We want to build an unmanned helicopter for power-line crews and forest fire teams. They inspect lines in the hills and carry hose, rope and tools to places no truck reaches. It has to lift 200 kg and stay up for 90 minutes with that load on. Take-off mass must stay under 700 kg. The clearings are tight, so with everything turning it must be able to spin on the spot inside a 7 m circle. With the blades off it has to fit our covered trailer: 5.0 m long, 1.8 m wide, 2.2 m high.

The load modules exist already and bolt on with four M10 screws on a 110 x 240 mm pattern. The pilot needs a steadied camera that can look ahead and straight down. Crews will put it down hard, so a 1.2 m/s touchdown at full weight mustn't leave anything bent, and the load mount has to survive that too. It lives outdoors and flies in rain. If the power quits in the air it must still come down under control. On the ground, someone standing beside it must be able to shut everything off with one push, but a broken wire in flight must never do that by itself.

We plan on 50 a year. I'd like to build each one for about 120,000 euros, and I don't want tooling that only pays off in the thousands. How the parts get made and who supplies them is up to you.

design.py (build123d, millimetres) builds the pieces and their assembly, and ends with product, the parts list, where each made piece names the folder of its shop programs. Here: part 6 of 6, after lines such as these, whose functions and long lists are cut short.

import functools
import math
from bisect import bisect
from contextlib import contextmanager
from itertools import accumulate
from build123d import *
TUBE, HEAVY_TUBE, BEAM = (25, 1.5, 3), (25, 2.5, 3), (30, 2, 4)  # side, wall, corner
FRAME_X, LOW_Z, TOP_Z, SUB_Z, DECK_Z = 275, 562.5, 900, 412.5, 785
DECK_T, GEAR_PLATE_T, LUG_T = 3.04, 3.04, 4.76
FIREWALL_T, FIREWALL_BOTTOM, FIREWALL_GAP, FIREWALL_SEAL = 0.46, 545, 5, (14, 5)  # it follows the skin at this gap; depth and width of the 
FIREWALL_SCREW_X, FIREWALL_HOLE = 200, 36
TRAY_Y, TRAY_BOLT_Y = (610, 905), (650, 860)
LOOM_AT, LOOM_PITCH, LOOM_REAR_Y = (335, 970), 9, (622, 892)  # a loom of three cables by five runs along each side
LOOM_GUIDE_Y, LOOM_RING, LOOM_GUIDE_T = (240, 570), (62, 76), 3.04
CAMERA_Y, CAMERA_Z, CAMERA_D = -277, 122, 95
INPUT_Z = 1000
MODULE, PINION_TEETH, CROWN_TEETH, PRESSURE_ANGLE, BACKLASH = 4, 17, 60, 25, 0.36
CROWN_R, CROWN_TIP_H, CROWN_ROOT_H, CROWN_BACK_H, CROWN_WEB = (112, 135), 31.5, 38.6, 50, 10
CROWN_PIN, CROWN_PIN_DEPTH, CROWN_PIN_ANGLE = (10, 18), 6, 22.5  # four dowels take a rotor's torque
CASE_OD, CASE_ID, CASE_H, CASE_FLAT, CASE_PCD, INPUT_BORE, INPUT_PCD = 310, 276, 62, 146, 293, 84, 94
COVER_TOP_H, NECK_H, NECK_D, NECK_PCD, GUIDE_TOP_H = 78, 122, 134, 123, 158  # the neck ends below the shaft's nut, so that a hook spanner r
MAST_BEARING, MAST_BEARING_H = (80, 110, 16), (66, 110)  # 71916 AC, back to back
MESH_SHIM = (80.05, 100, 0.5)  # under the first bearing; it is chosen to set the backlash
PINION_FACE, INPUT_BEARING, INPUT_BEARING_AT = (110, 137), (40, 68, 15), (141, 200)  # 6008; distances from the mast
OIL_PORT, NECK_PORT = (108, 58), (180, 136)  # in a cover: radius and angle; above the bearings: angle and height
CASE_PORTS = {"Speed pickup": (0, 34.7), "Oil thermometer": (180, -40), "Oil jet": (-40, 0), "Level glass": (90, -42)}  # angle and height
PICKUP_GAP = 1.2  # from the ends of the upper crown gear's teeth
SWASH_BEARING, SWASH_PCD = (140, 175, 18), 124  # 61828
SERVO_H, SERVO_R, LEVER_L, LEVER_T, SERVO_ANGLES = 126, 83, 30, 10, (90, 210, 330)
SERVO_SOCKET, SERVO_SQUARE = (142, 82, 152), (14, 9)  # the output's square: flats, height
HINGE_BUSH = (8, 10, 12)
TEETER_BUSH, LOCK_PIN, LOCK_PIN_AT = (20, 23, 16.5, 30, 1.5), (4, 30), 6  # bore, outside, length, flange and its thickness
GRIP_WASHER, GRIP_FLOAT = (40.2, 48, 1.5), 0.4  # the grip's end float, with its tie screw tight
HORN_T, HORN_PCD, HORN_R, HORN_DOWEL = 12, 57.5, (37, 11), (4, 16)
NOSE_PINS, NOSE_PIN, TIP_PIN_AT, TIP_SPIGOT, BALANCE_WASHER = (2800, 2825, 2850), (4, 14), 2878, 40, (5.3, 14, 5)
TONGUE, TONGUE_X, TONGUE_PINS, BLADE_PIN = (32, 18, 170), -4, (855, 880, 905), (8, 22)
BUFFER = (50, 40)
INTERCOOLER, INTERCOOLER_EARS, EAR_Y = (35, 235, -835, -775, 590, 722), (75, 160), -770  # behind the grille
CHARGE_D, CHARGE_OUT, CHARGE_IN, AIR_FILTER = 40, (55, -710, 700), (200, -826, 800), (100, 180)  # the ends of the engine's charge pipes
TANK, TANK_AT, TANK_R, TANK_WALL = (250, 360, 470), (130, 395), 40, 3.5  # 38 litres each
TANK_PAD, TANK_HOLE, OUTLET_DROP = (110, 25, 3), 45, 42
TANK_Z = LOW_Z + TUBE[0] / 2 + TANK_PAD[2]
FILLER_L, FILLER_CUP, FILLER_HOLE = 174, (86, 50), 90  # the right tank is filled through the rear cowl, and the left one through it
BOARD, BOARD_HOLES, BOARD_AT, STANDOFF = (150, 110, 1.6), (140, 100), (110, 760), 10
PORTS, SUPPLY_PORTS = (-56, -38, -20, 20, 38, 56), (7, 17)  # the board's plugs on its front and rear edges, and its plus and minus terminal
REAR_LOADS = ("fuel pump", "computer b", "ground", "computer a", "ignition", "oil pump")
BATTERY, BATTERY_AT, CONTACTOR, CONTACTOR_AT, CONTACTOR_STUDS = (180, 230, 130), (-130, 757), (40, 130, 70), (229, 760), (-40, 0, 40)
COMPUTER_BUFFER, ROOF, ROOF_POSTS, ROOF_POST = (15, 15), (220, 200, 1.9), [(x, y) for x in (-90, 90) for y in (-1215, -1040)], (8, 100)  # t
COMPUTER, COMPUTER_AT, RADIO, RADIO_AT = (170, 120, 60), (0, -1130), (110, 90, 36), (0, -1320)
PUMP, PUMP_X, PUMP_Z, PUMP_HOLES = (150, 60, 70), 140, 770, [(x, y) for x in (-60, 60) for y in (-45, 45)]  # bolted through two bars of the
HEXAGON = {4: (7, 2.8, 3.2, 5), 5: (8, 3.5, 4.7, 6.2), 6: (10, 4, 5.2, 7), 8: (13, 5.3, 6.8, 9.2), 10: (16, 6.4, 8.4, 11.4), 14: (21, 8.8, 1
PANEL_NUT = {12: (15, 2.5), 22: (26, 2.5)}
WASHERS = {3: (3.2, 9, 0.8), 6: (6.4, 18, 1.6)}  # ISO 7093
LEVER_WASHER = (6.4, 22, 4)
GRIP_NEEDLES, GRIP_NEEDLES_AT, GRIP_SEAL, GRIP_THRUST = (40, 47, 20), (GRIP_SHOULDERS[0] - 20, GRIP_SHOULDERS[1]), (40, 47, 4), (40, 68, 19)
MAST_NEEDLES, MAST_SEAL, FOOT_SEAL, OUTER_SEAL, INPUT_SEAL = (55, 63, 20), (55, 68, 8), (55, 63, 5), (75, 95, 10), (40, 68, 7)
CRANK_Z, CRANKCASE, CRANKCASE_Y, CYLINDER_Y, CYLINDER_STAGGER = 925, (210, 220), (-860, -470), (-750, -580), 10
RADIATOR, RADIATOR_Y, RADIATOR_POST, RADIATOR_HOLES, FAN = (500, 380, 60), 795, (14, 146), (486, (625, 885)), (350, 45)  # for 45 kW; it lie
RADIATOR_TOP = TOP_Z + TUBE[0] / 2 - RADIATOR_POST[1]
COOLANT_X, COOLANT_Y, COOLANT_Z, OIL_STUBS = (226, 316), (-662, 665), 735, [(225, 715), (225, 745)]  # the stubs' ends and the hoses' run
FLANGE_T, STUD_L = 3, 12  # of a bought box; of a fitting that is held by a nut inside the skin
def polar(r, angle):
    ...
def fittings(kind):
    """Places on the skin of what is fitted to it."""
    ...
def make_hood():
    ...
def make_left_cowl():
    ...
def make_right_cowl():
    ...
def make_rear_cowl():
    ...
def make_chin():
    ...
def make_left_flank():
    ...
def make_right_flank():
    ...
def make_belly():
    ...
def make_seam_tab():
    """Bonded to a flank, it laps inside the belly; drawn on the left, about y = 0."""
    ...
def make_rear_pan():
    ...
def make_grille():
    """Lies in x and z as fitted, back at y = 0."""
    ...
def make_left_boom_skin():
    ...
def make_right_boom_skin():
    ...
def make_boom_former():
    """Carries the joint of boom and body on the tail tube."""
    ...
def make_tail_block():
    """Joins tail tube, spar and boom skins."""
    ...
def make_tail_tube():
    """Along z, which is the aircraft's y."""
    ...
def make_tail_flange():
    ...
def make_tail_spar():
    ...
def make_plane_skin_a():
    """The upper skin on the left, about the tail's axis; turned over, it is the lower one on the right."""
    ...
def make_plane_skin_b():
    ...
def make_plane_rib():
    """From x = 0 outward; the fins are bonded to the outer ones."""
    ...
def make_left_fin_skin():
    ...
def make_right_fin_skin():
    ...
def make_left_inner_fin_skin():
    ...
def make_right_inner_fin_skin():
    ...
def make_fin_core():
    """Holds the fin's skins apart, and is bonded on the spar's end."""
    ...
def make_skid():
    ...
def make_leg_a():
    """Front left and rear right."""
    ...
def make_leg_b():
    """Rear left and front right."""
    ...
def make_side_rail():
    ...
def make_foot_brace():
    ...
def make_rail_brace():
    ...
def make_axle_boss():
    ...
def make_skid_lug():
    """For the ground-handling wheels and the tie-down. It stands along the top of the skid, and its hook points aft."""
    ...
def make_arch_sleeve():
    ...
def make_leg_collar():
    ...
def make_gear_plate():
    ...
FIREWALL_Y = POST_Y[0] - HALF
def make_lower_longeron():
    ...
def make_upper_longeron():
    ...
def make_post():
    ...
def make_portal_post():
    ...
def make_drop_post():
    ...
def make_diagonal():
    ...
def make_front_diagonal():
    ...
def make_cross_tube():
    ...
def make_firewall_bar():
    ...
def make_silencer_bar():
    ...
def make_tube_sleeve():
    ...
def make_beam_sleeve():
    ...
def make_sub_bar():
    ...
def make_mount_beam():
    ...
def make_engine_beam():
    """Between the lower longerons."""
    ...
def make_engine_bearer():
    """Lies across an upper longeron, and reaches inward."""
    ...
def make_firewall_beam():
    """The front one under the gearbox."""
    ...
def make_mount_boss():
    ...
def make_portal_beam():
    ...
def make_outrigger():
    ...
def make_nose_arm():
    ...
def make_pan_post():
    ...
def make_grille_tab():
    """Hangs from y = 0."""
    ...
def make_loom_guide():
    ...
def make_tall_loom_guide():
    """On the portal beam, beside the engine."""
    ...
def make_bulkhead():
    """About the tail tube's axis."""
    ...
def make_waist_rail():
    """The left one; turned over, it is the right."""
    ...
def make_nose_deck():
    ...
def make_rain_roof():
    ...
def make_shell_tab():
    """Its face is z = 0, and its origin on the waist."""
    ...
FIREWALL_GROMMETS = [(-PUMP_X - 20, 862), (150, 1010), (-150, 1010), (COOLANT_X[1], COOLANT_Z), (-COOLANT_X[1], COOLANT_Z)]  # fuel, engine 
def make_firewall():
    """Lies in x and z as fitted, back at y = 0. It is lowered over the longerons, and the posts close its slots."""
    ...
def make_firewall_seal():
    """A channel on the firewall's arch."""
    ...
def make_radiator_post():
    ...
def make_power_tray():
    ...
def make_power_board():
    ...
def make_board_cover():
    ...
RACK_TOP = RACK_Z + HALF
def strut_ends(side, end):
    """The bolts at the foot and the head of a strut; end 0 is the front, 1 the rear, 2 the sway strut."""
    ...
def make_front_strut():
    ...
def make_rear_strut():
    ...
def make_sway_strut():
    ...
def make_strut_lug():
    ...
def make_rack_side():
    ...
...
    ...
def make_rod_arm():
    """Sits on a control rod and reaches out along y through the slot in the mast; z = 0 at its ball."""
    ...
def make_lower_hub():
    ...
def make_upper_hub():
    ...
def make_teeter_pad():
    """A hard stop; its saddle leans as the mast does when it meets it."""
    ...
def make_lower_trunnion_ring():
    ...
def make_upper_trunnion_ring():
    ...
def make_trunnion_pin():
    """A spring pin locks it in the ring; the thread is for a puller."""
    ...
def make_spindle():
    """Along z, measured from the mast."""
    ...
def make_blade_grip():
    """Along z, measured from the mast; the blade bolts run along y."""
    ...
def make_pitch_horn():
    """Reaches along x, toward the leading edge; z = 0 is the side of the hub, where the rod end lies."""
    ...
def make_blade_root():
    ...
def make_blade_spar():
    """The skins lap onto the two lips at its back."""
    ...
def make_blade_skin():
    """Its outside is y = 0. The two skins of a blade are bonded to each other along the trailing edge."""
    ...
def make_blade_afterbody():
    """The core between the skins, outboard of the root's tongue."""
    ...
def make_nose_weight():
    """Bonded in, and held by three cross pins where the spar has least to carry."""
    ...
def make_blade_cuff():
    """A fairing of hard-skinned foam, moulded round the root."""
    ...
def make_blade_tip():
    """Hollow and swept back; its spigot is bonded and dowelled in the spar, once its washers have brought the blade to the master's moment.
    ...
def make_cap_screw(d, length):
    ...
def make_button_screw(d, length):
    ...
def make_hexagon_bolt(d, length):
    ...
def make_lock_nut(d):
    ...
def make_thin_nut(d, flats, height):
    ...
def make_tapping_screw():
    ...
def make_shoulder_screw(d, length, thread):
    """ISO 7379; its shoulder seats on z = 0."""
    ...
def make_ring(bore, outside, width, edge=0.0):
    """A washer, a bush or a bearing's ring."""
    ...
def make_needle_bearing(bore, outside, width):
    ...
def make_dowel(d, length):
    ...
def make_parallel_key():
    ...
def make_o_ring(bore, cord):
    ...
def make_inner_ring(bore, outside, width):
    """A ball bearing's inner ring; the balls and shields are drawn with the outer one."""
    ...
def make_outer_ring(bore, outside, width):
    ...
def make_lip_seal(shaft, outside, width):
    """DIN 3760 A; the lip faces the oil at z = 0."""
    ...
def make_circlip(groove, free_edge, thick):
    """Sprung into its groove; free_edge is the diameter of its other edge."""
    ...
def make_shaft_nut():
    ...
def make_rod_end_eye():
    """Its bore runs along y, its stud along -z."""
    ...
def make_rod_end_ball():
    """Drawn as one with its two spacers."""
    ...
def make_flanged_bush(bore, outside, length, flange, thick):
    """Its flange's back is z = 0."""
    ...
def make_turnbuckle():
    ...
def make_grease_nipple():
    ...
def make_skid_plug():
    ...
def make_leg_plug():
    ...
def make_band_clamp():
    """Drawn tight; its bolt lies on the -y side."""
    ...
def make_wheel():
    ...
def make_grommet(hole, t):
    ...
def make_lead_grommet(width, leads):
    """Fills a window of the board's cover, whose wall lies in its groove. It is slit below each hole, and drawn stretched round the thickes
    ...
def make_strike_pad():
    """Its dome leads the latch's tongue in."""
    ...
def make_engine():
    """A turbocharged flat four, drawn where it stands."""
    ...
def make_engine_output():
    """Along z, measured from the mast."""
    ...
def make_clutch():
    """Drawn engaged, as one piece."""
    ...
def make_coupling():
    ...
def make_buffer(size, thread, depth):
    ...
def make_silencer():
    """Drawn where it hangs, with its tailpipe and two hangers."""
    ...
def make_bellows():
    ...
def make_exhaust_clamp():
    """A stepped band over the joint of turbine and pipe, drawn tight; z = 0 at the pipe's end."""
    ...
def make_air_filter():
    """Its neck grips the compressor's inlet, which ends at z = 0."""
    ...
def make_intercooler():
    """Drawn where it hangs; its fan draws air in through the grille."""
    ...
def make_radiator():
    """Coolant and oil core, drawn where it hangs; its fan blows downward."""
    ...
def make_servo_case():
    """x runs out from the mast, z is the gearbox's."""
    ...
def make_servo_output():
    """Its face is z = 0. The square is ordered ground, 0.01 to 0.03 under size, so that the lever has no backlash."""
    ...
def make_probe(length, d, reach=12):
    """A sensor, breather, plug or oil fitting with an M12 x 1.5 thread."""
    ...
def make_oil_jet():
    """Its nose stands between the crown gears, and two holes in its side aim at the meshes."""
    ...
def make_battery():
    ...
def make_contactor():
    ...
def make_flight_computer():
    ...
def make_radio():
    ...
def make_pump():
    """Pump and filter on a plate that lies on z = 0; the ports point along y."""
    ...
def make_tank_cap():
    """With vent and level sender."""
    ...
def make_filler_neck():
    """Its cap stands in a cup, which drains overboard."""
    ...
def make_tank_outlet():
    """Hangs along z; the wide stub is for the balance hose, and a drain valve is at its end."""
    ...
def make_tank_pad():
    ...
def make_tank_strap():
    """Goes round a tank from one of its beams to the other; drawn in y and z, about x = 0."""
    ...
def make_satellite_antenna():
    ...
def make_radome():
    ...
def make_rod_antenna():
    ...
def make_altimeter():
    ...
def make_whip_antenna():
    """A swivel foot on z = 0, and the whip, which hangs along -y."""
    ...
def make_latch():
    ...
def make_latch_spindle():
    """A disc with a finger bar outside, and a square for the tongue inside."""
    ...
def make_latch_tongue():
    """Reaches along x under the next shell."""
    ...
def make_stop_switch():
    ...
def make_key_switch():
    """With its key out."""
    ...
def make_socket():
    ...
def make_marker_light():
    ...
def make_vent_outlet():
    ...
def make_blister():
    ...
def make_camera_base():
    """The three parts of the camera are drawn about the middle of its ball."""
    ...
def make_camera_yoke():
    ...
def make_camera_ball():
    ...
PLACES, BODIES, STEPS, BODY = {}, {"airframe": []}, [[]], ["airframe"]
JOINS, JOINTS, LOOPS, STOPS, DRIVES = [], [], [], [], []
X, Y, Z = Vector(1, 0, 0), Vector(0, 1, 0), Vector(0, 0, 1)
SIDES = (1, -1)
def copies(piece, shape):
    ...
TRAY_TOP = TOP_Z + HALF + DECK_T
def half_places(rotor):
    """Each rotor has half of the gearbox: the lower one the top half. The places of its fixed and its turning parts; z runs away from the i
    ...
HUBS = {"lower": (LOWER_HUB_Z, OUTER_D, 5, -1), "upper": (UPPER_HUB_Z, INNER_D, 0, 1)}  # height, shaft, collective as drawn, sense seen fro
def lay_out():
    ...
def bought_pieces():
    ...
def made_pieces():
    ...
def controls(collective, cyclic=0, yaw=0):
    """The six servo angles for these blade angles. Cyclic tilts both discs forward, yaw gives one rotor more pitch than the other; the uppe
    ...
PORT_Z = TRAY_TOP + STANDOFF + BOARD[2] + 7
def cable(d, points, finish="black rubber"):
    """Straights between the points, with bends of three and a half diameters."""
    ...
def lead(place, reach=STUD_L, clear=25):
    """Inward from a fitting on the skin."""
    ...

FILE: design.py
def cables():
    taken, deck = {1: 0, -1: 0}, DECK_Z + DECK_T

    def lane(side, y0, y1):
        """The next free line in a loom, from one station to another."""
        k, taken[side] = taken[side], taken[side] + 1
        return [(side * (LOOM_AT[0] + LOOM_PITCH * (k // 5 - 1)), y, LOOM_AT[1] + LOOM_PITCH * (k % 5 - 2)) for y in (y0, y1)]

    def from_board(port, end, side, y):
        """From a plug on the board's front (-1) or rear (1) edge into a loom."""
        x, edge = BOARD_AT[0] + port, BOARD_AT[1] + end * (BOARD[1] / 2 - 2)
        start, stop = lane(side, LOOM_REAR_Y[end > 0], y)
        return [(x, edge, PORT_Z), (x, edge + end * 25, PORT_Z), (x, *start[1:]), start, stop]

    def socket(size, at, out, z, x, end):
        """Toward a socket on the front (-1) or the rear (1) of a box on the deck."""
        return [(x, at[1] + end * (size[1] / 2 + out + gap), deck + z) for gap in (20, 0)]

    computer, radio = functools.partial(socket, COMPUTER, COMPUTER_AT, 12, COMPUTER_BUFFER[1] + 28), functools.partial(socket, RADIO, RADIO_AT, 10, 20)
    to_computer = lambda x: [(math.copysign(170, x), -1005, 850), (x, -1005, deck + COMPUTER_BUFFER[1] + 28), *computer(x, 1)]
    found, ports, port = [], iter(PORTS), dict(zip(REAR_LOADS, PORTS))
    servos = sorted((half_places(rotor)[0] * Rot(0, 0, angle) * Pos(SERVO_SOCKET) for rotor in HUBS for angle in SERVO_ANGLES), key=lambda place: place.position.X)
    for place in servos:
        out, side = (place * Pos(26, 0, 0)).position, int(math.copysign(1, place.position.X))
        run = from_board(next(ports), -1, side, out.Y)
        found.append(cable(6, [*run, (run[-1][0], out.Y, min(out.Z, 1060)), *([(side * 240, out.Y, out.Z)] if out.Z > INPUT_Z else []), out, place.position]))
    for side, name in ((1, "oil pump"), (-1, "fuel pump")):
        run, end = from_board(port[name], 1, side, -100), (side * (PUMP_X + PUMP[0] / 2 - 4), FIREWALL_Y + TUBE[0] + 24, PUMP_Z + 17)
        found.append(cable(5, [*run, (run[-1][0], -100, end[2] + 10), (side * 250, -100, end[2] + 10), (side * 250, *end[1:]), end]))
    for side, name in ((1, "computer a"), (-1, "computer b")):
        found.append(cable(6, [*from_board(port[name], 1, side, -860), *to_computer(side * 60)]))
    engine = lambda side, dx, dz: [(side * (x + dx), y, z + dz) for x, y, z in ((150, -130, 1010), (150, -300, 1010), (85, -420, 1060), (85, CRANKCASE_Y[1] - 5, 1060))]
    found.append(cable(7, [*from_board(port["ignition"], 1, 1, -60), *engine(1, 0, 5)]))
    plus, minus = (Vector(BATTERY_AT[0] + 60, BATTERY_AT[1] + y, TRAY_TOP + BATTERY[2] + 12) for y in (-15, 15))
    generator, fed, bus = (Vector(CONTACTOR_AT[0], CONTACTOR_AT[1] + y, TRAY_TOP + CONTACTOR[2] + 12) for y in CONTACTOR_STUDS)
    found.append(cable(9, [plus, plus + Z * 50, Vector(fed.X, fed.Y, plus.Z + 50), fed], "red rubber"))
    inlet = lambda y: [(BOARD_AT[0] - BOARD[0] / 2 + 2, BOARD_AT[1] + y, PORT_Z), (8, BOARD_AT[1] + y, PORT_Z)]
    for side in SIDES:  # the board's two feeds
        y, z = BOARD_AT[1] + side * SUPPLY_PORTS[0], TRAY_TOP + CONTACTOR[2] - 8
        found.append(cable(6, [*inlet(side * SUPPLY_PORTS[0]), (8, y, z), (CONTACTOR_AT[0] - CONTACTOR[0] / 2, y, z)], "red rubber"))
        found.append(cable(6, [*inlet(side * SUPPLY_PORTS[1]), (8, BOARD_AT[1] + side * SUPPLY_PORTS[1], minus.Z + 24), minus + Z * 24, minus]))
    start, stop = lane(1, bus.Y - 60, -60)
    found.append(cable(9, [bus + Vector(11, 0, -6), bus + Vector(60, 0, -6), start, stop, *engine(1, 0, -5)], "red rubber"))  # starter
    start, stop = lane(-1, LOOM_REAR_Y[0], -60)
    found.append(cable(9, [generator + Vector(0, -11, -6), (generator.X, start[1], generator.Z - 6), start, stop, *engine(-1, 0, 5)], "red rubber"))
    start, stop = lane(-1, minus.Y - 70, -60)
    found.append(cable(9, [minus + Vector(-8, 0, -6), (-270, minus.Y, minus.Z - 6), start, stop, *engine(-1, 0, -5)]))
    for side, place, reach in zip(SIDES, fittings("switch"), (34, 45)):  # stop button and key
        coil, (start, stop) = Vector(CONTACTOR_AT[0] + side * 8, CONTACTOR_AT[1] - CONTACTOR[1] / 2, TRAY_TOP + 40), lane(side, LOOM_REAR_Y[0], place.position.Y)
        found.append(cable(4, [coil, (coil.X, *start[1:]), start, stop, *lead(place, reach, 55)[::-1]]))
    x, behind_tray, fan_z = CONTACTOR_AT[0], TRAY_Y[1] + 10, RADIATOR_TOP - RADIATOR[2] - FAN[1] / 2
    rim = math.sqrt(FAN[0] ** 2 / 4 - (behind_tray - RADIATOR_Y) ** 2)
    found.append(cable(8, [(x, CONTACTOR_AT[1] + CONTACTOR[1] / 2, TRAY_TOP + 35), (x, behind_tray, TRAY_TOP + 35), (x, behind_tray, 810), (268, behind_tray, 770), (268, behind_tray, fan_z), (rim, behind_tray, fan_z)]))
    found.append(cable(4, [(INTERCOOLER[1] - 70, INTERCOOLER[3] + 14, INTERCOOLER[5] - 6), (INTERCOOLER[1] - 70, -735, 740), (130, -730, 830), (CRANKCASE[0] / 2, -730, 862)]))  # the intercooler's fan
    place = fittings("plug")[1]
    run = from_board(port["ground"], 1, -1, place.position.Y)
    found.append(cable(5, [*run, (-360, place.position.Y, 880), (-360, place.position.Y, 660), *lead(place)[::-1]]))
    under_deck = lambda side, k: [(side * (340 + 8 * k), -720, 725), (side * (265 + 8 * k), -1000, 725), (side * (265 + 8 * k), -1000, deck + 30)]  # and up through it
    found.append(cable(5, [*lead(fittings("plug")[0]), *under_deck(1, 2), *to_computer(20)]))
    foot, head = (end + X * 16 for end in strut_ends(1, 0))
    found.append(cable(5, [(0, CAMERA_Y, RACK_TOP), (0, CAMERA_Y, RACK_TOP + 40), foot + (head - foot) * 0.2 - Y * 40, foot + (head - foot) * 0.45, foot + (head - foot) * 0.86, *under_deck(1, 1), *to_computer(20)]))
    for side, piece, reach in ((1, "Speed pickup", 32), (-1, "Oil thermometer", 28)):
        z = INPUT_Z + CASE_PORTS[piece][1]
        found.append(cable(4, [(side * (CASE_OD / 2 + reach), 0, z), (side * 260, 0, z), *lane(side, -60, -875), *to_computer(side * 20)]))
    cap = Vector(*filler_at(1), TANK_Z + TANK[2])
    found.append(cable(3, [cap + Vector(25, 0, 14), cap + Vector(25, 0, 40), (270, cap.Y, cap.Z + 40), *lane(1, cap.Y, -890), *to_computer(20)]))  # fuel level
    found.append(cable(4, [*computer(-20, -1)[::-1], *radio(-12, 1)]))
    for side, place in zip(SIDES, fittings("satellite")):
        found.append(cable(4, [*lead(place, STUD_L, 150), (side * 60, -1250, deck + 70), *computer(side * 60, -1)]))
    found.append(cable(4, [*lead(fittings("whip")[0]), *radio(36, -1)]))
    for k, (x, place) in enumerate(((-36, fittings("radome")[0]), (-12, fittings("rod")[0]))):
        found.append(cable(4, [*lead(place), (-340 - 8 * k, place.position.Y, 490), *under_deck(-1, k), (-140, -1400 - 10 * k, deck + 20), *radio(x, -1)]))
    found.append(cable(4, [*lead(fittings("altimeter")[0]), (330, -290, 490), *under_deck(1, 0), (130, -1250, deck + 40), *computer(20, -1)]))
    for place in fittings("hood blister") + fittings("cowl blister"):  # position lights
        side = 1 if place.position.X >= 0 else -1
        found.append(cable(3, [*lead(place, STUD_L, 20), (side * 130, -990, 1100), *to_computer(side * 20)]))
    for side, place in zip(SIDES, fittings("marker")):
        found.append(cable(3, [*lead(place), *to_computer(side * 20)]))
    wall, z = Vector(CONTACTOR_AT[0] - CONTACTOR[0] / 2, bus.Y, TRAY_TOP + CONTACTOR[2] - 8), minus.Z - 6
    found.append(cable(5, [minus + Vector(0, 8, -6), (minus.X, wall.Y, z), (wall.X - 30, wall.Y, z), wall - X * 30, wall]))  # the return of the contactor's coils and the radiator's fan
    return found


def hoses():
    pump_port = lambda side, x, z: [(side * (PUMP_X + x), FIREWALL_Y + TUBE[0] + 30, h) for h in (z, PUMP_Z + PUMP[2] / 2 + 12)]
    (x, y), low, (through_x, through_z) = TANK_AT, TANK_Z - OUTLET_DROP, FIREWALL_GROMMETS[0]
    found = [cable(25, [(x - 45, y, low), (45 - x, y, low)]),  # the tanks' balance; then feed, delivery and return
             cable(8, [(-x - 38, y, low), (-245, y, low), (-245, -115, low), (-245, -115, 880), *pump_port(-1, -14, 880)]),
             cable(8, [*pump_port(-1, 14, through_z)[::-1], (through_x + 6, -490, through_z), (-CRANKCASE[0] / 2, -490, through_z)]),
             cable(8, [(-CRANKCASE[0] / 2, -505, through_z), (through_x - 6, -505, through_z), (through_x - 6, -160, through_z), (-233, -85, through_z), (-233, -85, low - 10), (-233, y + 65, low - 10),
                       (x + 80, y + 65, low), (x + 80, y, low), (x + 38, y, low)])]
    cap, neck = (Vector(*filler_at(side), TANK_Z + TANK[2]) for side in SIDES)
    for side, place, start in zip(SIDES, fittings("vent"), ([cap + Z * 28, cap + Z * 62], [neck + Vector(-38, 0, 70), neck + Vector(-90, 0, 70)])):  # the vents lead overboard
        found.append(cable(6, [*start, (side * 290, place.position.Y, 1100), (side * 362, place.position.Y, 1020), (side * 362, place.position.Y, place.position.Z + 10), *lead(place)[::-1]]))
    drain = neck + Vector(-FILLER_CUP[0] / 2 - 12, 0, FILLER_L - FILLER_CUP[1] + 10)
    found.append(cable(6, [drain, drain - X * 13, (-240, 510, 1110), (-296, 550, 1070), (-296, 550, 500)]))
    outlet = (half_places("upper")[0] * Pos(*polar(*OIL_PORT), COVER_TOP_H + 26)).position  # gearbox oil: to the pump, the radiator, and the jet and the top bearings
    z = outlet.Z - 26
    found.append(cable(7, [outlet, outlet - Z * 26, (outlet.X, 198, z), (205, 198, z), (205, -110, z), *pump_port(1, 14, z)]))
    (feed, back), beside = (Vector(x, y, RADIATOR_TOP + 16) for x, y in OIL_STUBS), FRAME_X + 22
    found.append(cable(7, [*pump_port(1, -14, 848)[::-1], (190, -125, 848), (beside, -125, 848), (beside, -40, feed.Z + 28), (beside, feed.Y, feed.Z + 28), feed + Z * 28, feed]))
    jet, inlet = ([(Pos(0, 0, INPUT_Z) * radial(d, *port) * Pos(0, 0, 26 + out)).position for out in (50, 0)] for d, port in ((CASE_OD, CASE_PORTS["Oil jet"]), (NECK_D, NECK_PORT)))
    tee = Vector(beside, 100, INPUT_Z)
    found.append(cable(7, [back, back + Z * 44, (beside, back.Y, back.Z + 44), (beside, tee.Y, back.Z + 44), tee, (beside, tee.Y, 1090), (200, 195, inlet[0].Z), (-190, 195, inlet[0].Z), (-190, 0, inlet[0].Z), *inlet]))
    found.append(cable(7, [tee, (240, tee.Y, INPUT_Z), (240, jet[0].Y, INPUT_Z), *jet]))
    for side in SIDES:  # coolant
        found.append(cable(25, [(side * COOLANT_X[x], COOLANT_Y[y], COOLANT_Z) for x, y in ((0, 0), (1, 0), (1, 1), (0, 1))]))
    found.append(cable(CHARGE_D, [CHARGE_OUT, (CHARGE_OUT[0], INTERCOOLER[3] + 20, CHARGE_OUT[2])]))
    found.append(cable(CHARGE_D, [(*CHARGE_IN[:2], INTERCOOLER[5] + 22), CHARGE_IN]))
    return found


if __name__ == "__main__":
    lay_out()
    assembly = Compound(children=[
        *copies("Cross tube", make_cross_tube()),  # Cross tube
        *copies("Lower longeron", make_lower_longeron()),  # Lower longeron
        *copies("Mount beam", make_mount_beam()),  # Mount beam
        *copies("Engine bearer", make_engine_bearer()),  # Engine bearer
        *copies("Engine beam", make_engine_beam()),  # Engine beam
        *copies("Mount boss", make_mount_boss()),  # Mount boss
        *copies("Post", make_post()),  # Post
        *copies("Diagonal", make_diagonal()),  # Diagonal
        *copies("Front diagonal", make_front_diagonal()),  # Front diagonal
        *copies("Upper longeron", make_upper_longeron()),  # Upper longeron
        *copies("Outrigger", make_outrigger()),  # Outrigger
        *copies("Portal post", make_portal_post()),  # Portal post
        *copies("Drop post", make_drop_post()),  # Drop post
        *copies("Sub bar", make_sub_bar()),  # Sub bar
        *copies("Pan post", make_pan_post()),  # Pan post
        *copies("Strut lug", make_strut_lug()),  # Strut lug
        *copies("Gear plate", make_gear_plate()),  # Gear plate
        *copies("Firewall beam", make_firewall_beam()),  # Firewall beam
        *copies("Firewall bar", make_firewall_bar()),  # Firewall bar
        *copies("Silencer bar", make_silencer_bar()),  # Silencer bar
        *copies("Tube sleeve", make_tube_sleeve()),  # Tube sleeve
        *copies("Beam sleeve", make_beam_sleeve()),  # Beam sleeve
        *copies("Loom guide", make_loom_guide()),  # Loom guide
        *copies("Tall loom guide", make_tall_loom_guide()),  # Tall loom guide
        *copies("Grille tab", make_grille_tab()),  # Grille tab
        *copies("Bulkhead", make_bulkhead()),  # Bulkhead
        *copies("Portal beam", make_portal_beam()),  # Portal beam
        *copies("Nose arm", make_nose_arm()),  # Nose arm
        *copies("Arch sleeve", make_arch_sleeve()),  # Arch sleeve
        *copies("Leg collar", make_leg_collar()),  # Leg collar
        *copies("Skid", make_skid()),  # Skid
        *copies("Leg a", make_leg_a()),  # Leg a
        *copies("Side rail", make_side_rail()),  # Side rail
        *copies("Leg b", make_leg_b()),  # Leg b
        *copies("Rail brace", make_rail_brace()),  # Rail brace
        *copies("Skid lug", make_skid_lug()),  # Skid lug
        *copies("Foot brace", make_foot_brace()),  # Foot brace
        *copies("Axle boss", make_axle_boss()),  # Axle boss
        *copies("Gear case", make_gear_case()),  # Gear case
        *copies("Gearbox lug", make_gearbox_lug()),  # Gearbox lug
        *copies("Drive sleeve", make_drive_sleeve()),  # Drive sleeve
        *copies("Crown gear", make_crown_gear()),  # Crown gear
        *copies("Bearing spacer", make_bearing_spacer()),  # Bearing spacer
        *copies("Gear cover", make_gear_cover()),  # Gear cover
        *copies("Swash guide", make_swash_guide()),  # Swash guide
        *copies("Outer shaft", make_outer_shaft()),  # Outer shaft
        *copies("Pinion shaft", make_pinion_shaft()),  # Pinion shaft
        *copies("Input housing", make_input_housing()),  # Input housing
        *copies("Inner shaft", make_inner_shaft()),  # Inner shaft
        *copies("Rod guide", make_rod_guide()),  # Rod guide
        *copies("Servo lever", make_servo_lever()),  # Servo lever
        *copies("Turning ring", make_turning_ring()),  # Turning ring
        *copies("Fixed ring", make_fixed_ring()),  # Fixed ring
        *copies("Swash ball", make_swash_ball()),  # Swash ball
        *copies("Ball cap", make_ball_cap()),  # Ball cap
        *copies("Guide link", make_guide_link()),  # Guide link
        *copies("Link barrel", make_link_barrel()),  # Link barrel
        *copies("Drive collar", make_drive_collar()),  # Drive collar
        *copies("Scissor arm", make_scissor_arm()),  # Scissor arm
        *copies("Scissor link", make_scissor_link()),  # Scissor link
        *copies("Rod arm", make_rod_arm()),  # Rod arm
        *copies("Long barrel", make_long_barrel()),  # Long barrel
        *copies("Tail flange", make_tail_flange()),  # Tail flange
        *copies("Tail tube", make_tail_tube()),  # Tail tube
        *copies("Boom former", make_boom_former()),  # Boom former
        *copies("Tail block", make_tail_block()),  # Tail block
        *copies("Tail spar", make_tail_spar()),  # Tail spar
        *copies("Left boom skin", make_left_boom_skin()),  # Left boom skin
        *copies("Plane rib", make_plane_rib()),  # Plane rib
        *copies("Plane skin a", make_plane_skin_a()),  # Plane skin a
        *copies("Plane skin b", make_plane_skin_b()),  # Plane skin b
        *copies("Fin core", make_fin_core()),  # Fin core
        *copies("Left inner fin skin", make_left_inner_fin_skin()),  # Left inner fin skin
        *copies("Right inner fin skin", make_right_inner_fin_skin()),  # Right inner fin skin
        *copies("Left fin skin", make_left_fin_skin()),  # Left fin skin
        *copies("Right fin skin", make_right_fin_skin()),  # Right fin skin
        *copies("Right boom skin", make_right_boom_skin()),  # Right boom skin
        *copies("Firewall", make_firewall()),  # Firewall
        *copies("Drive pin", make_drive_pin()),  # Drive pin
        *copies("Exhaust pipe", make_exhaust_pipe()),  # Exhaust pipe
        *copies("Grille", make_grille()),  # Grille
        *copies("Fuel tank", make_fuel_tank()),  # Fuel tank
        *copies("Waist rail", make_waist_rail()),  # Waist rail
        *copies("Shell tab", make_shell_tab()),  # Shell tab
        *copies("Nose deck", make_nose_deck()),  # Nose deck
        *copies("Rain roof", make_rain_roof()),  # Rain roof
        *copies("Power tray", make_power_tray()),  # Power tray
        *copies("Power board", make_power_board()),  # Power board
        *copies("Board cover", make_board_cover()),  # Board cover
        *copies("Radiator post", make_radiator_post()),  # Radiator post
        *copies("Left cowl", make_left_cowl()),  # Left cowl
        *copies("Right cowl", make_right_cowl()),  # Right cowl
        *copies("Lower hub", make_lower_hub()),  # Lower hub
        *copies("Lower trunnion ring", make_lower_trunnion_ring()),  # Lower trunnion ring
        *copies("Teeter pad", make_teeter_pad()),  # Teeter pad
        *copies("Blade grip", make_blade_grip()),  # Blade grip
        *copies("Pitch horn", make_pitch_horn()),  # Pitch horn
        *copies("Spindle", make_spindle()),  # Spindle
        *copies("Trunnion pin", make_trunnion_pin()),  # Trunnion pin
        *copies("Control rod", make_control_rod()),  # Control rod
        *copies("Upper hub", make_upper_hub()),  # Upper hub
        *copies("Upper trunnion ring", make_upper_trunnion_ring()),  # Upper trunnion ring
        *copies("Mast sleeve", make_mast_sleeve()),  # Mast sleeve
        *copies("Mast cap", make_mast_cap()),  # Mast cap
        *copies("Belly", make_belly()),  # Belly
        *copies("Seam tab", make_seam_tab()),  # Seam tab
        *copies("Front strut", make_front_strut()),  # Front strut
        *copies("Rear strut", make_rear_strut()),  # Rear strut
        *copies("Sway strut", make_sway_strut()),  # Sway strut
        *copies("Rack side", make_rack_side()),  # Rack side
        *copies("Rack cross", make_rack_cross()),  # Rack cross
        *copies("Rack bar", make_rack_bar()),  # Rack bar
        *copies("Rack plate", make_rack_plate()),  # Rack plate
        *copies("Left flank", make_left_flank()),  # Left flank
        *copies("Right flank", make_right_flank()),  # Right flank
        *copies("Chin", make_chin()),  # Chin
        *copies("Rear pan", make_rear_pan()),  # Rear pan
        *copies("Rear cowl", make_rear_cowl()),  # Rear cowl
        *copies("Hood", make_hood()),  # Hood
        *copies("Blade root", make_blade_root()),  # Blade root
        *copies("Blade cuff", make_blade_cuff()),  # Blade cuff
        *copies("Blade spar", make_blade_spar()),  # Blade spar
        *copies("Nose weight", make_nose_weight()),  # Nose weight
        *copies("Blade skin", make_blade_skin()),  # Blade skin
        *copies("Blade afterbody", make_blade_afterbody()),  # Blade afterbody
        *copies("Blade tip", make_blade_tip()),  # Blade tip
        *copies("Skid plug", make_skid_plug()),  # Skid plug
        *copies("Band clamp", make_band_clamp()),  # Band clamp
        *copies("Leg plug", make_leg_plug()),  # Leg plug
        *copies("Wheel", make_wheel()),  # Wheel
        *copies("Shoulder screw 10x30", make_shoulder_screw(10, 30, 8)),  # Shoulder screw 10x30

        *copies("Speed pickup", make_probe(32, 14, CASE_OD / 2 - CROWN_R[1] - PICKUP_GAP)),  # Speed pickup
        *copies("Oil thermometer", make_probe(28, 12, 18)),  # Oil thermometer
        *copies("Sleeve O-ring", make_o_ring(54, 2)),  # Sleeve O-ring
        *copies("Mast bearing inner ring", make_inner_ring(*MAST_BEARING)),  # Mast bearing inner ring
        *copies("Mast bearing outer ring", make_outer_ring(*MAST_BEARING)),  # Mast bearing outer ring
        *copies("Cover O-ring", make_o_ring(270, 3.5)),  # Cover O-ring
        *copies("Guide O-ring", make_o_ring(110, 2)),  # Guide O-ring
        *copies("Input O-ring", make_o_ring(80, 2)),  # Input O-ring
        *copies("Spindle O-ring", make_o_ring(65, 2)),  # Spindle O-ring
        *copies("Chip detector", make_probe(26, 15)),  # Chip detector
        *copies("Shaft nut", make_shaft_nut()),  # Shaft nut
        *copies("Outer seal", make_lip_seal(*OUTER_SEAL)),  # Outer seal
        *copies("Mast needle bearing", make_needle_bearing(*MAST_NEEDLES)),  # Mast needle bearing
        *copies("Mast seal", make_lip_seal(*MAST_SEAL)),  # Mast seal
        *copies("Foot seal", make_lip_seal(*FOOT_SEAL)),  # Foot seal
        *copies("Breather", make_probe(30, 16)),  # Breather
        *copies("Crown dowel", make_dowel(*CROWN_PIN)),  # Crown dowel
        *copies("Mesh shim", make_ring(*MESH_SHIM)),  # Mesh shim
        *copies("Level glass", make_probe(9, 16)),  # Level glass
        *copies("Drain plug", make_probe(9, 15)),  # Drain plug
        *copies("Oil jet", make_oil_jet()),  # Oil jet
        *copies("Oil inlet", make_probe(26, 13)),  # Oil inlet
        *copies("Input bearing inner ring", make_inner_ring(*INPUT_BEARING)),  # Input bearing inner ring
        *copies("Input bearing outer ring", make_outer_ring(*INPUT_BEARING)),  # Input bearing outer ring
        *copies("Input circlip", make_circlip(37.5, 46, 1.75)),  # Input circlip
        *copies("Input seal", make_lip_seal(*INPUT_SEAL)),  # Input seal
        *copies("Teeter bush", make_flanged_bush(*TEETER_BUSH)),  # Teeter bush
        *copies("Lock pin", make_ring(0.6 * LOCK_PIN[0], *LOCK_PIN, 0.3)),  # Lock pin
        *copies("Mast key", make_parallel_key()),  # Mast key
        *copies("Hinge bush", make_ring(*HINGE_BUSH, 0.2)),  # Hinge bush
        *copies("Servo case", make_servo_case()),  # Servo case
        *copies("Servo output", make_servo_output()),  # Servo output
        *copies("Swash bearing inner ring", make_inner_ring(*SWASH_BEARING)),  # Swash bearing inner ring
        *copies("Swash bearing outer ring", make_outer_ring(*SWASH_BEARING)),  # Swash bearing outer ring
        *copies("Swash circlip", make_circlip(180, 165, 4)),  # Swash circlip
        *copies("Guide circlip", make_circlip(81.5, 97, 3)),  # Guide circlip
        *copies("Jam nut", make_thin_nut(6, HEXAGON[6][0], 3)),  # Jam nut
        *copies("Rod end eye", make_rod_end_eye()),  # Rod end eye
        *copies("Rod end ball", make_rod_end_ball()),  # Rod end ball
        *copies("Turnbuckle", make_turnbuckle()),  # Turnbuckle
        *copies("Left-hand eye", make_rod_end_eye()),  # Left-hand eye
        *copies("Left-hand ball", make_rod_end_ball()),  # Left-hand ball
        *copies("Left-hand jam nut", make_thin_nut(6, HEXAGON[6][0], 3)),  # Left-hand jam nut
        *copies("Shoulder screw 8x16", make_shoulder_screw(8, 16, 6)),  # Shoulder screw 8x16
        *copies("Cushion 1.5 mm", make_ring(5.3, 10, 1.5)),  # Cushion 1.5 mm
        *copies("Cushion 4 mm", make_ring(5.3, 10, 4)),  # Cushion 4 mm
        *copies("Grommet", make_grommet(FIREWALL_HOLE, FIREWALL_T)),  # Grommet
        *copies("Firewall seal", make_firewall_seal()),  # Firewall seal
        *copies("Firewall grommet", make_grommet(LOOM_RING[0], FIREWALL_T)),  # Firewall grommet
        *copies("Loom grommet", make_grommet(LOOM_RING[0], LOOM_GUIDE_T)),  # Loom grommet
        *copies("Lead grommet", make_lead_grommet(54, (-18, 0, 18))),  # Lead grommet
        *copies("Supply grommet", make_lead_grommet(50, (-17, -7, 7, 17))),  # Supply grommet
        *copies("Fuel pump", make_pump()),  # Fuel pump
        *copies("Oil pump", make_pump()),  # Oil pump
        *copies("Clutch", make_clutch()),  # Clutch
        *copies("Shaft washer", make_ring(10.5, 48, 4, 0.5)),  # Shaft washer
        *copies("Lever washer", make_ring(*LEVER_WASHER, 0.3)),  # Lever washer
        *copies("Coupling", make_coupling()),  # Coupling
        *copies("Engine buffer", make_buffer(BUFFER, 10, 13)),  # Engine buffer
        *copies("Engine", make_engine()),  # Engine
        *copies("Engine output", make_engine_output()),  # Engine output
        *copies("Silencer", make_silencer()),  # Silencer
        *copies("Exhaust clamp", make_exhaust_clamp()),  # Exhaust clamp
        *copies("Bellows", make_bellows()),  # Bellows
        *copies("Exhaust wrap", make_exhaust_wrap()),  # Exhaust wrap
        *copies("Radiator", make_radiator()),  # Radiator
        *copies("Intercooler", make_intercooler()),  # Intercooler
        *copies("Air filter", make_air_filter()),  # Air filter
        *copies("Tank cap", make_tank_cap()),  # Tank cap
        *copies("Tank pad", make_tank_pad()),  # Tank pad
        *copies("Tank outlet", make_tank_outlet()),  # Tank outlet
        *copies("Filler neck", make_filler_neck()),  # Filler neck
        *copies("Tank strap", make_tank_strap()),  # Tank strap
        *copies("Cushion 2 mm", make_ring(5.3, 10, 2)),  # Cushion 2 mm
        *copies("Cushion 2.5 mm", make_ring(5.3, 10, 2.5)),  # Cushion 2.5 mm
        *copies("Cushion 6 mm", make_ring(5.3, 10, 6)),  # Cushion 6 mm
        *copies("Cushion 5 mm", make_ring(5.3, 10, 5)),  # Cushion 5 mm
        *copies("Cushion 3 mm", make_ring(5.3, 10, 3)),  # Cushion 3 mm
        *copies("Flight computer", make_flight_computer()),  # Flight computer
        *copies("Radio", make_radio()),  # Radio
        *copies("Roof post", make_thin_nut(5, *ROOF_POST)),  # Roof post
        *copies("Computer buffer", make_buffer(COMPUTER_BUFFER, 4, 5.5)),  # Computer buffer
        *copies("Standoff", make_thin_nut(3, 5.5, STANDOFF)),  # Standoff
        *copies("Battery", make_battery()),  # Battery
        *copies("Contactor", make_contactor()),  # Contactor
        *copies("Latch", make_latch()),  # Latch
        *copies("Latch tongue", make_latch_tongue()),  # Latch tongue
        *copies("Latch spindle", make_latch_spindle()),  # Latch spindle
        *copies("Strike pad", make_strike_pad()),  # Strike pad
        *copies("Boom bumper", make_strike_pad()),  # Boom bumper
        *copies("Blister", make_blister()),  # Blister
        *copies("Vent outlet", make_vent_outlet()),  # Vent outlet
        *copies("Marker light", make_marker_light()),  # Marker light
        *copies("Panel nut M12", make_thin_nut(12, *PANEL_NUT[12])),  # Panel nut M12
        *copies("Grip washer", make_ring(*GRIP_WASHER)),  # Grip washer
        *copies("Grip needle bearing", make_needle_bearing(*GRIP_NEEDLES)),  # Grip needle bearing
        *copies("Grip seal", make_lip_seal(*GRIP_SEAL)),  # Grip seal
        *copies("Grease nipple", make_grease_nipple()),  # Grease nipple
        *copies("Thrust bearing outer ring", make_ring(GRIP_THRUST[0] + 2, GRIP_THRUST[1], 4.95, 0.3)),  # Thrust bearing outer ring
        *copies("Thrust bearing inner ring", make_ring(GRIP_THRUST[0], GRIP_THRUST[1] - 1, GRIP_THRUST[2] - 5, 0.3)),  # Thrust bearing inner ring
        *copies("Radome", make_radome()),  # Radome
        *copies("Rod antenna", make_rod_antenna()),  # Rod antenna
        *copies("Altimeter", make_altimeter()),  # Altimeter
        *copies("Camera base", make_camera_base()),  # Camera base
        *copies("Camera yoke", make_camera_yoke()),  # Camera yoke
        *copies("Camera ball", make_camera_ball()),  # Camera ball
        *copies("Service socket", make_socket()),  # Service socket
        *copies("Stop switch", make_stop_switch()),  # Stop switch
        *copies("Key switch", make_key_switch()),  # Key switch
        *copies("Panel nut M22", make_thin_nut(22, *PANEL_NUT[22])),  # Panel nut M22
        *copies("Tapping screw", make_tapping_screw()),  # Tapping screw
        *copies("Satellite antenna", make_satellite_antenna()),  # Satellite antenna
        *copies("Whip antenna", make_whip_antenna()),  # Whip antenna
        *copies("Blade dowel", make_dowel(*BLADE_PIN)),  # Blade dowel
        *copies("Nose pin", make_dowel(*NOSE_PIN)),  # Nose pin
        *copies("Balance washer", make_ring(*BALANCE_WASHER)),  # Balance washer
        *copies("Horn dowel", make_dowel(*HORN_DOWEL)),  # Horn dowel
        *copies("Washer M3", make_ring(*WASHERS[3])),  # Washer M3
        *copies("Washer M6", make_ring(*WASHERS[6])),  # Washer M6
        *copies("Button screw M5x10", make_button_screw(5, 10)),  # Button screw M5x10
        *copies("Button screw M5x16", make_button_screw(5, 16)),  # Button screw M5x16
        *copies("Button screw M5x35", make_button_screw(5, 35)),  # Button screw M5x35
        *copies("Button screw M5x40", make_button_screw(5, 40)),  # Button screw M5x40
        *copies("Button screw M6x20", make_button_screw(6, 20)),  # Button screw M6x20
        *copies("Cap screw M3x6", make_cap_screw(3, 6)),  # Cap screw M3x6
        *copies("Cap screw M4x8", make_cap_screw(4, 8)),  # Cap screw M4x8
        *copies("Cap screw M4x12", make_cap_screw(4, 12)),  # Cap screw M4x12
        *copies("Cap screw M4x25", make_cap_screw(4, 25)),  # Cap screw M4x25
        *copies("Cap screw M5x12", make_cap_screw(5, 12)),  # Cap screw M5x12
        *copies("Cap screw M5x16", make_cap_screw(5, 16)),  # Cap screw M5x16
        *copies("Cap screw M5x20", make_cap_screw(5, 20)),  # Cap screw M5x20
        *copies("Cap screw M5x25", make_cap_screw(5, 25)),  # Cap screw M5x25
        *copies("Cap screw M5x35", make_cap_screw(5, 35)),  # Cap screw M5x35
        *copies("Cap screw M5x50", make_cap_screw(5, 50)),  # Cap screw M5x50
        *copies("Cap screw M6x12", make_cap_screw(6, 12)),  # Cap screw M6x12
        *copies("Cap screw M6x20", make_cap_screw(6, 20)),  # Cap screw M6x20
        *copies("Cap screw M6x40", make_cap_screw(6, 40)),  # Cap screw M6x40
        *copies("Cap screw M6x100", make_cap_screw(6, 100)),  # Cap screw M6x100
        *copies("Cap screw M8x20", make_cap_screw(8, 20)),  # Cap screw M8x20
        *copies("Cap screw M10x16", make_cap_screw(10, 16)),  # Cap screw M10x16
        *copies("Cap screw M10x20", make_cap_screw(10, 20)),  # Cap screw M10x20
        *copies("Cap screw M10x30", make_cap_screw(10, 30)),  # Cap screw M10x30
        *copies("Cap screw M10x40", make_cap_screw(10, 40)),  # Cap screw M10x40
        *copies("Cap screw M16x200", make_cap_screw(16, 200)),  # Cap screw M16x200
        *copies("Fitted bolt M8x65", make_hexagon_bolt(8, 65)),  # Fitted bolt M8x65
        *copies("Fitted bolt M8x75", make_hexagon_bolt(8, 75)),  # Fitted bolt M8x75
        *copies("Fitted bolt M8x85", make_hexagon_bolt(8, 85)),  # Fitted bolt M8x85
        *copies("Fitted bolt M8x135", make_hexagon_bolt(8, 135)),  # Fitted bolt M8x135
        *copies("Fitted bolt M10x40", make_hexagon_bolt(10, 40)),  # Fitted bolt M10x40
        *copies("Fitted bolt M10x65", make_hexagon_bolt(10, 65)),  # Fitted bolt M10x65
        *copies("Fitted bolt M10x70", make_hexagon_bolt(10, 70)),  # Fitted bolt M10x70
        *copies("Fitted bolt M10x105", make_hexagon_bolt(10, 105)),  # Fitted bolt M10x105
        *copies("Fitted bolt M14x100", make_hexagon_bolt(14, 100)),  # Fitted bolt M14x100
        *copies("Hexagon bolt M8x20", make_hexagon_bolt(8, 20)),  # Hexagon bolt M8x20
        *copies("Hexagon bolt M10x20", make_hexagon_bolt(10, 20)),  # Hexagon bolt M10x20
        *copies("Lock nut M4", make_lock_nut(4)),  # Lock nut M4
        *copies("Lock nut M5", make_lock_nut(5)),  # Lock nut M5
        *copies("Lock nut M6", make_lock_nut(6)),  # Lock nut M6
        *copies("Lock nut M8", make_lock_nut(8)),  # Lock nut M8
        *copies("Lock nut M10", make_lock_nut(10)),  # Lock nut M10
        *copies("Lock nut M14", make_lock_nut(14)),  # Lock nut M14
    ])

    product = {
        "name": "Coaxial unmanned helicopter",
        "yearly": 50,
        "balances": True,
        "pieces": {**made_pieces(), **bought_pieces()},
        "bodies": BODIES,
        "joins": JOINS,
        "joints": JOINTS,
        "loops": LOOPS,
        "stops": STOPS,
        "couples": [{"follows": "engine output", "drive": "lower rotor", "ratio": CROWN_TEETH / PINION_TEETH, "between": ["Pinion shaft-1", "Crown gear-2"]},
                    {"follows": "upper rotor", "drive": "engine output", "ratio": PINION_TEETH / CROWN_TEETH, "between": ["Crown gear-1", "Pinion shaft-1"]}],
        "drives": DRIVES,
        # The holes of dowels and trunnion pins are reamed to size through both pieces at assembly, and the pieces then stay a pair.
        "tolerances": {"together": [["Blade spar", "Nose weight"], ["Blade root", "Blade spar"], ["Drive sleeve", "Crown gear"], ["Outer shaft", "Crown gear"], ["Blade grip", "Pitch horn"],
                                    ["Outer shaft", "Lower trunnion ring"], ["Inner shaft", "Upper trunnion ring"]]},
        "tools": [{"on": "Rack plate-1", "at": [0, 0, RACK_TOP], "payload_kg": 200}],
        "carries": [{"on": ["Rack plate-1"], "newtons": 1960}],
        # The key switch sets and resets a latching contactor, and the stop button trips it: one pole takes the 25.6 V battery (150 A fuse, 16 mm2) to the 28 V bus, the other the generator (70 A, 80 A fuse, 16 mm2).
        # Tripped, it stops servos, ignition and pumps; a broken switch lead leaves it as it is. The bus feeds the starter (90 A, 16 mm2), the radiator's fan (16 A, 25 A fuse, 2.5 mm2)
        # and, by two 6 mm2 pairs with a 40 A fuse at each end, the power board (27 A steady, 51 A peak), which fuses every output.
        # The contactor's coils and the fan return to a terminal in the contactor's box, and from it by a 4 mm2 lead to the battery's minus.
        # Six servos, 6 A peak each, have their own drivers: one lead each carries supply and two CAN buses. So do the two leads of the flight computer (4 A with its loads), and that of the engine's controller
        # (4.5 A with ignition and the intercooler's fan). Fuel pump (4 A) and oil pump (2 A) have fused outputs.
        # The flight computer gives 12 V, 5 A to radio, altimeter and lights, and has fused ports of their own for camera and service socket. Speed, oil temperature and fuel level go to its inputs.
        "cables": cables() + hoses(),  # the hoses for fuel, oil, coolant and charge air are listed with them
        "order": STEPS[0],
        "show": [{"move": {"lower rotor": 120, **controls(0), "camera pan": 0, "camera tilt": 0}, "seconds": 1},
                 {"move": {"lower rotor": 420, **controls(10), "camera pan": 70, "camera tilt": 50}, "seconds": 1, "steady": True},
                 {"move": {"lower rotor": 870, **controls(10, 6), "camera pan": -110, "camera tilt": 20}, "seconds": 1.5, "steady": True},
                 {"move": {"lower rotor": 1170, **controls(7, 0, 3), "camera pan": -70, "camera tilt": 40}, "seconds": 1, "steady": True},
                 {"move": {"lower rotor": 1620, **controls(-2, -6), "camera pan": -30, "camera tilt": 70}, "seconds": 1.5, "steady": True},
                 {"move": {"lower rotor": 1800, **controls(0), "camera pan": 0, "camera tilt": 0}, "seconds": 1}],
        "spec": {"grams": 340000, "volts": 28},
    }
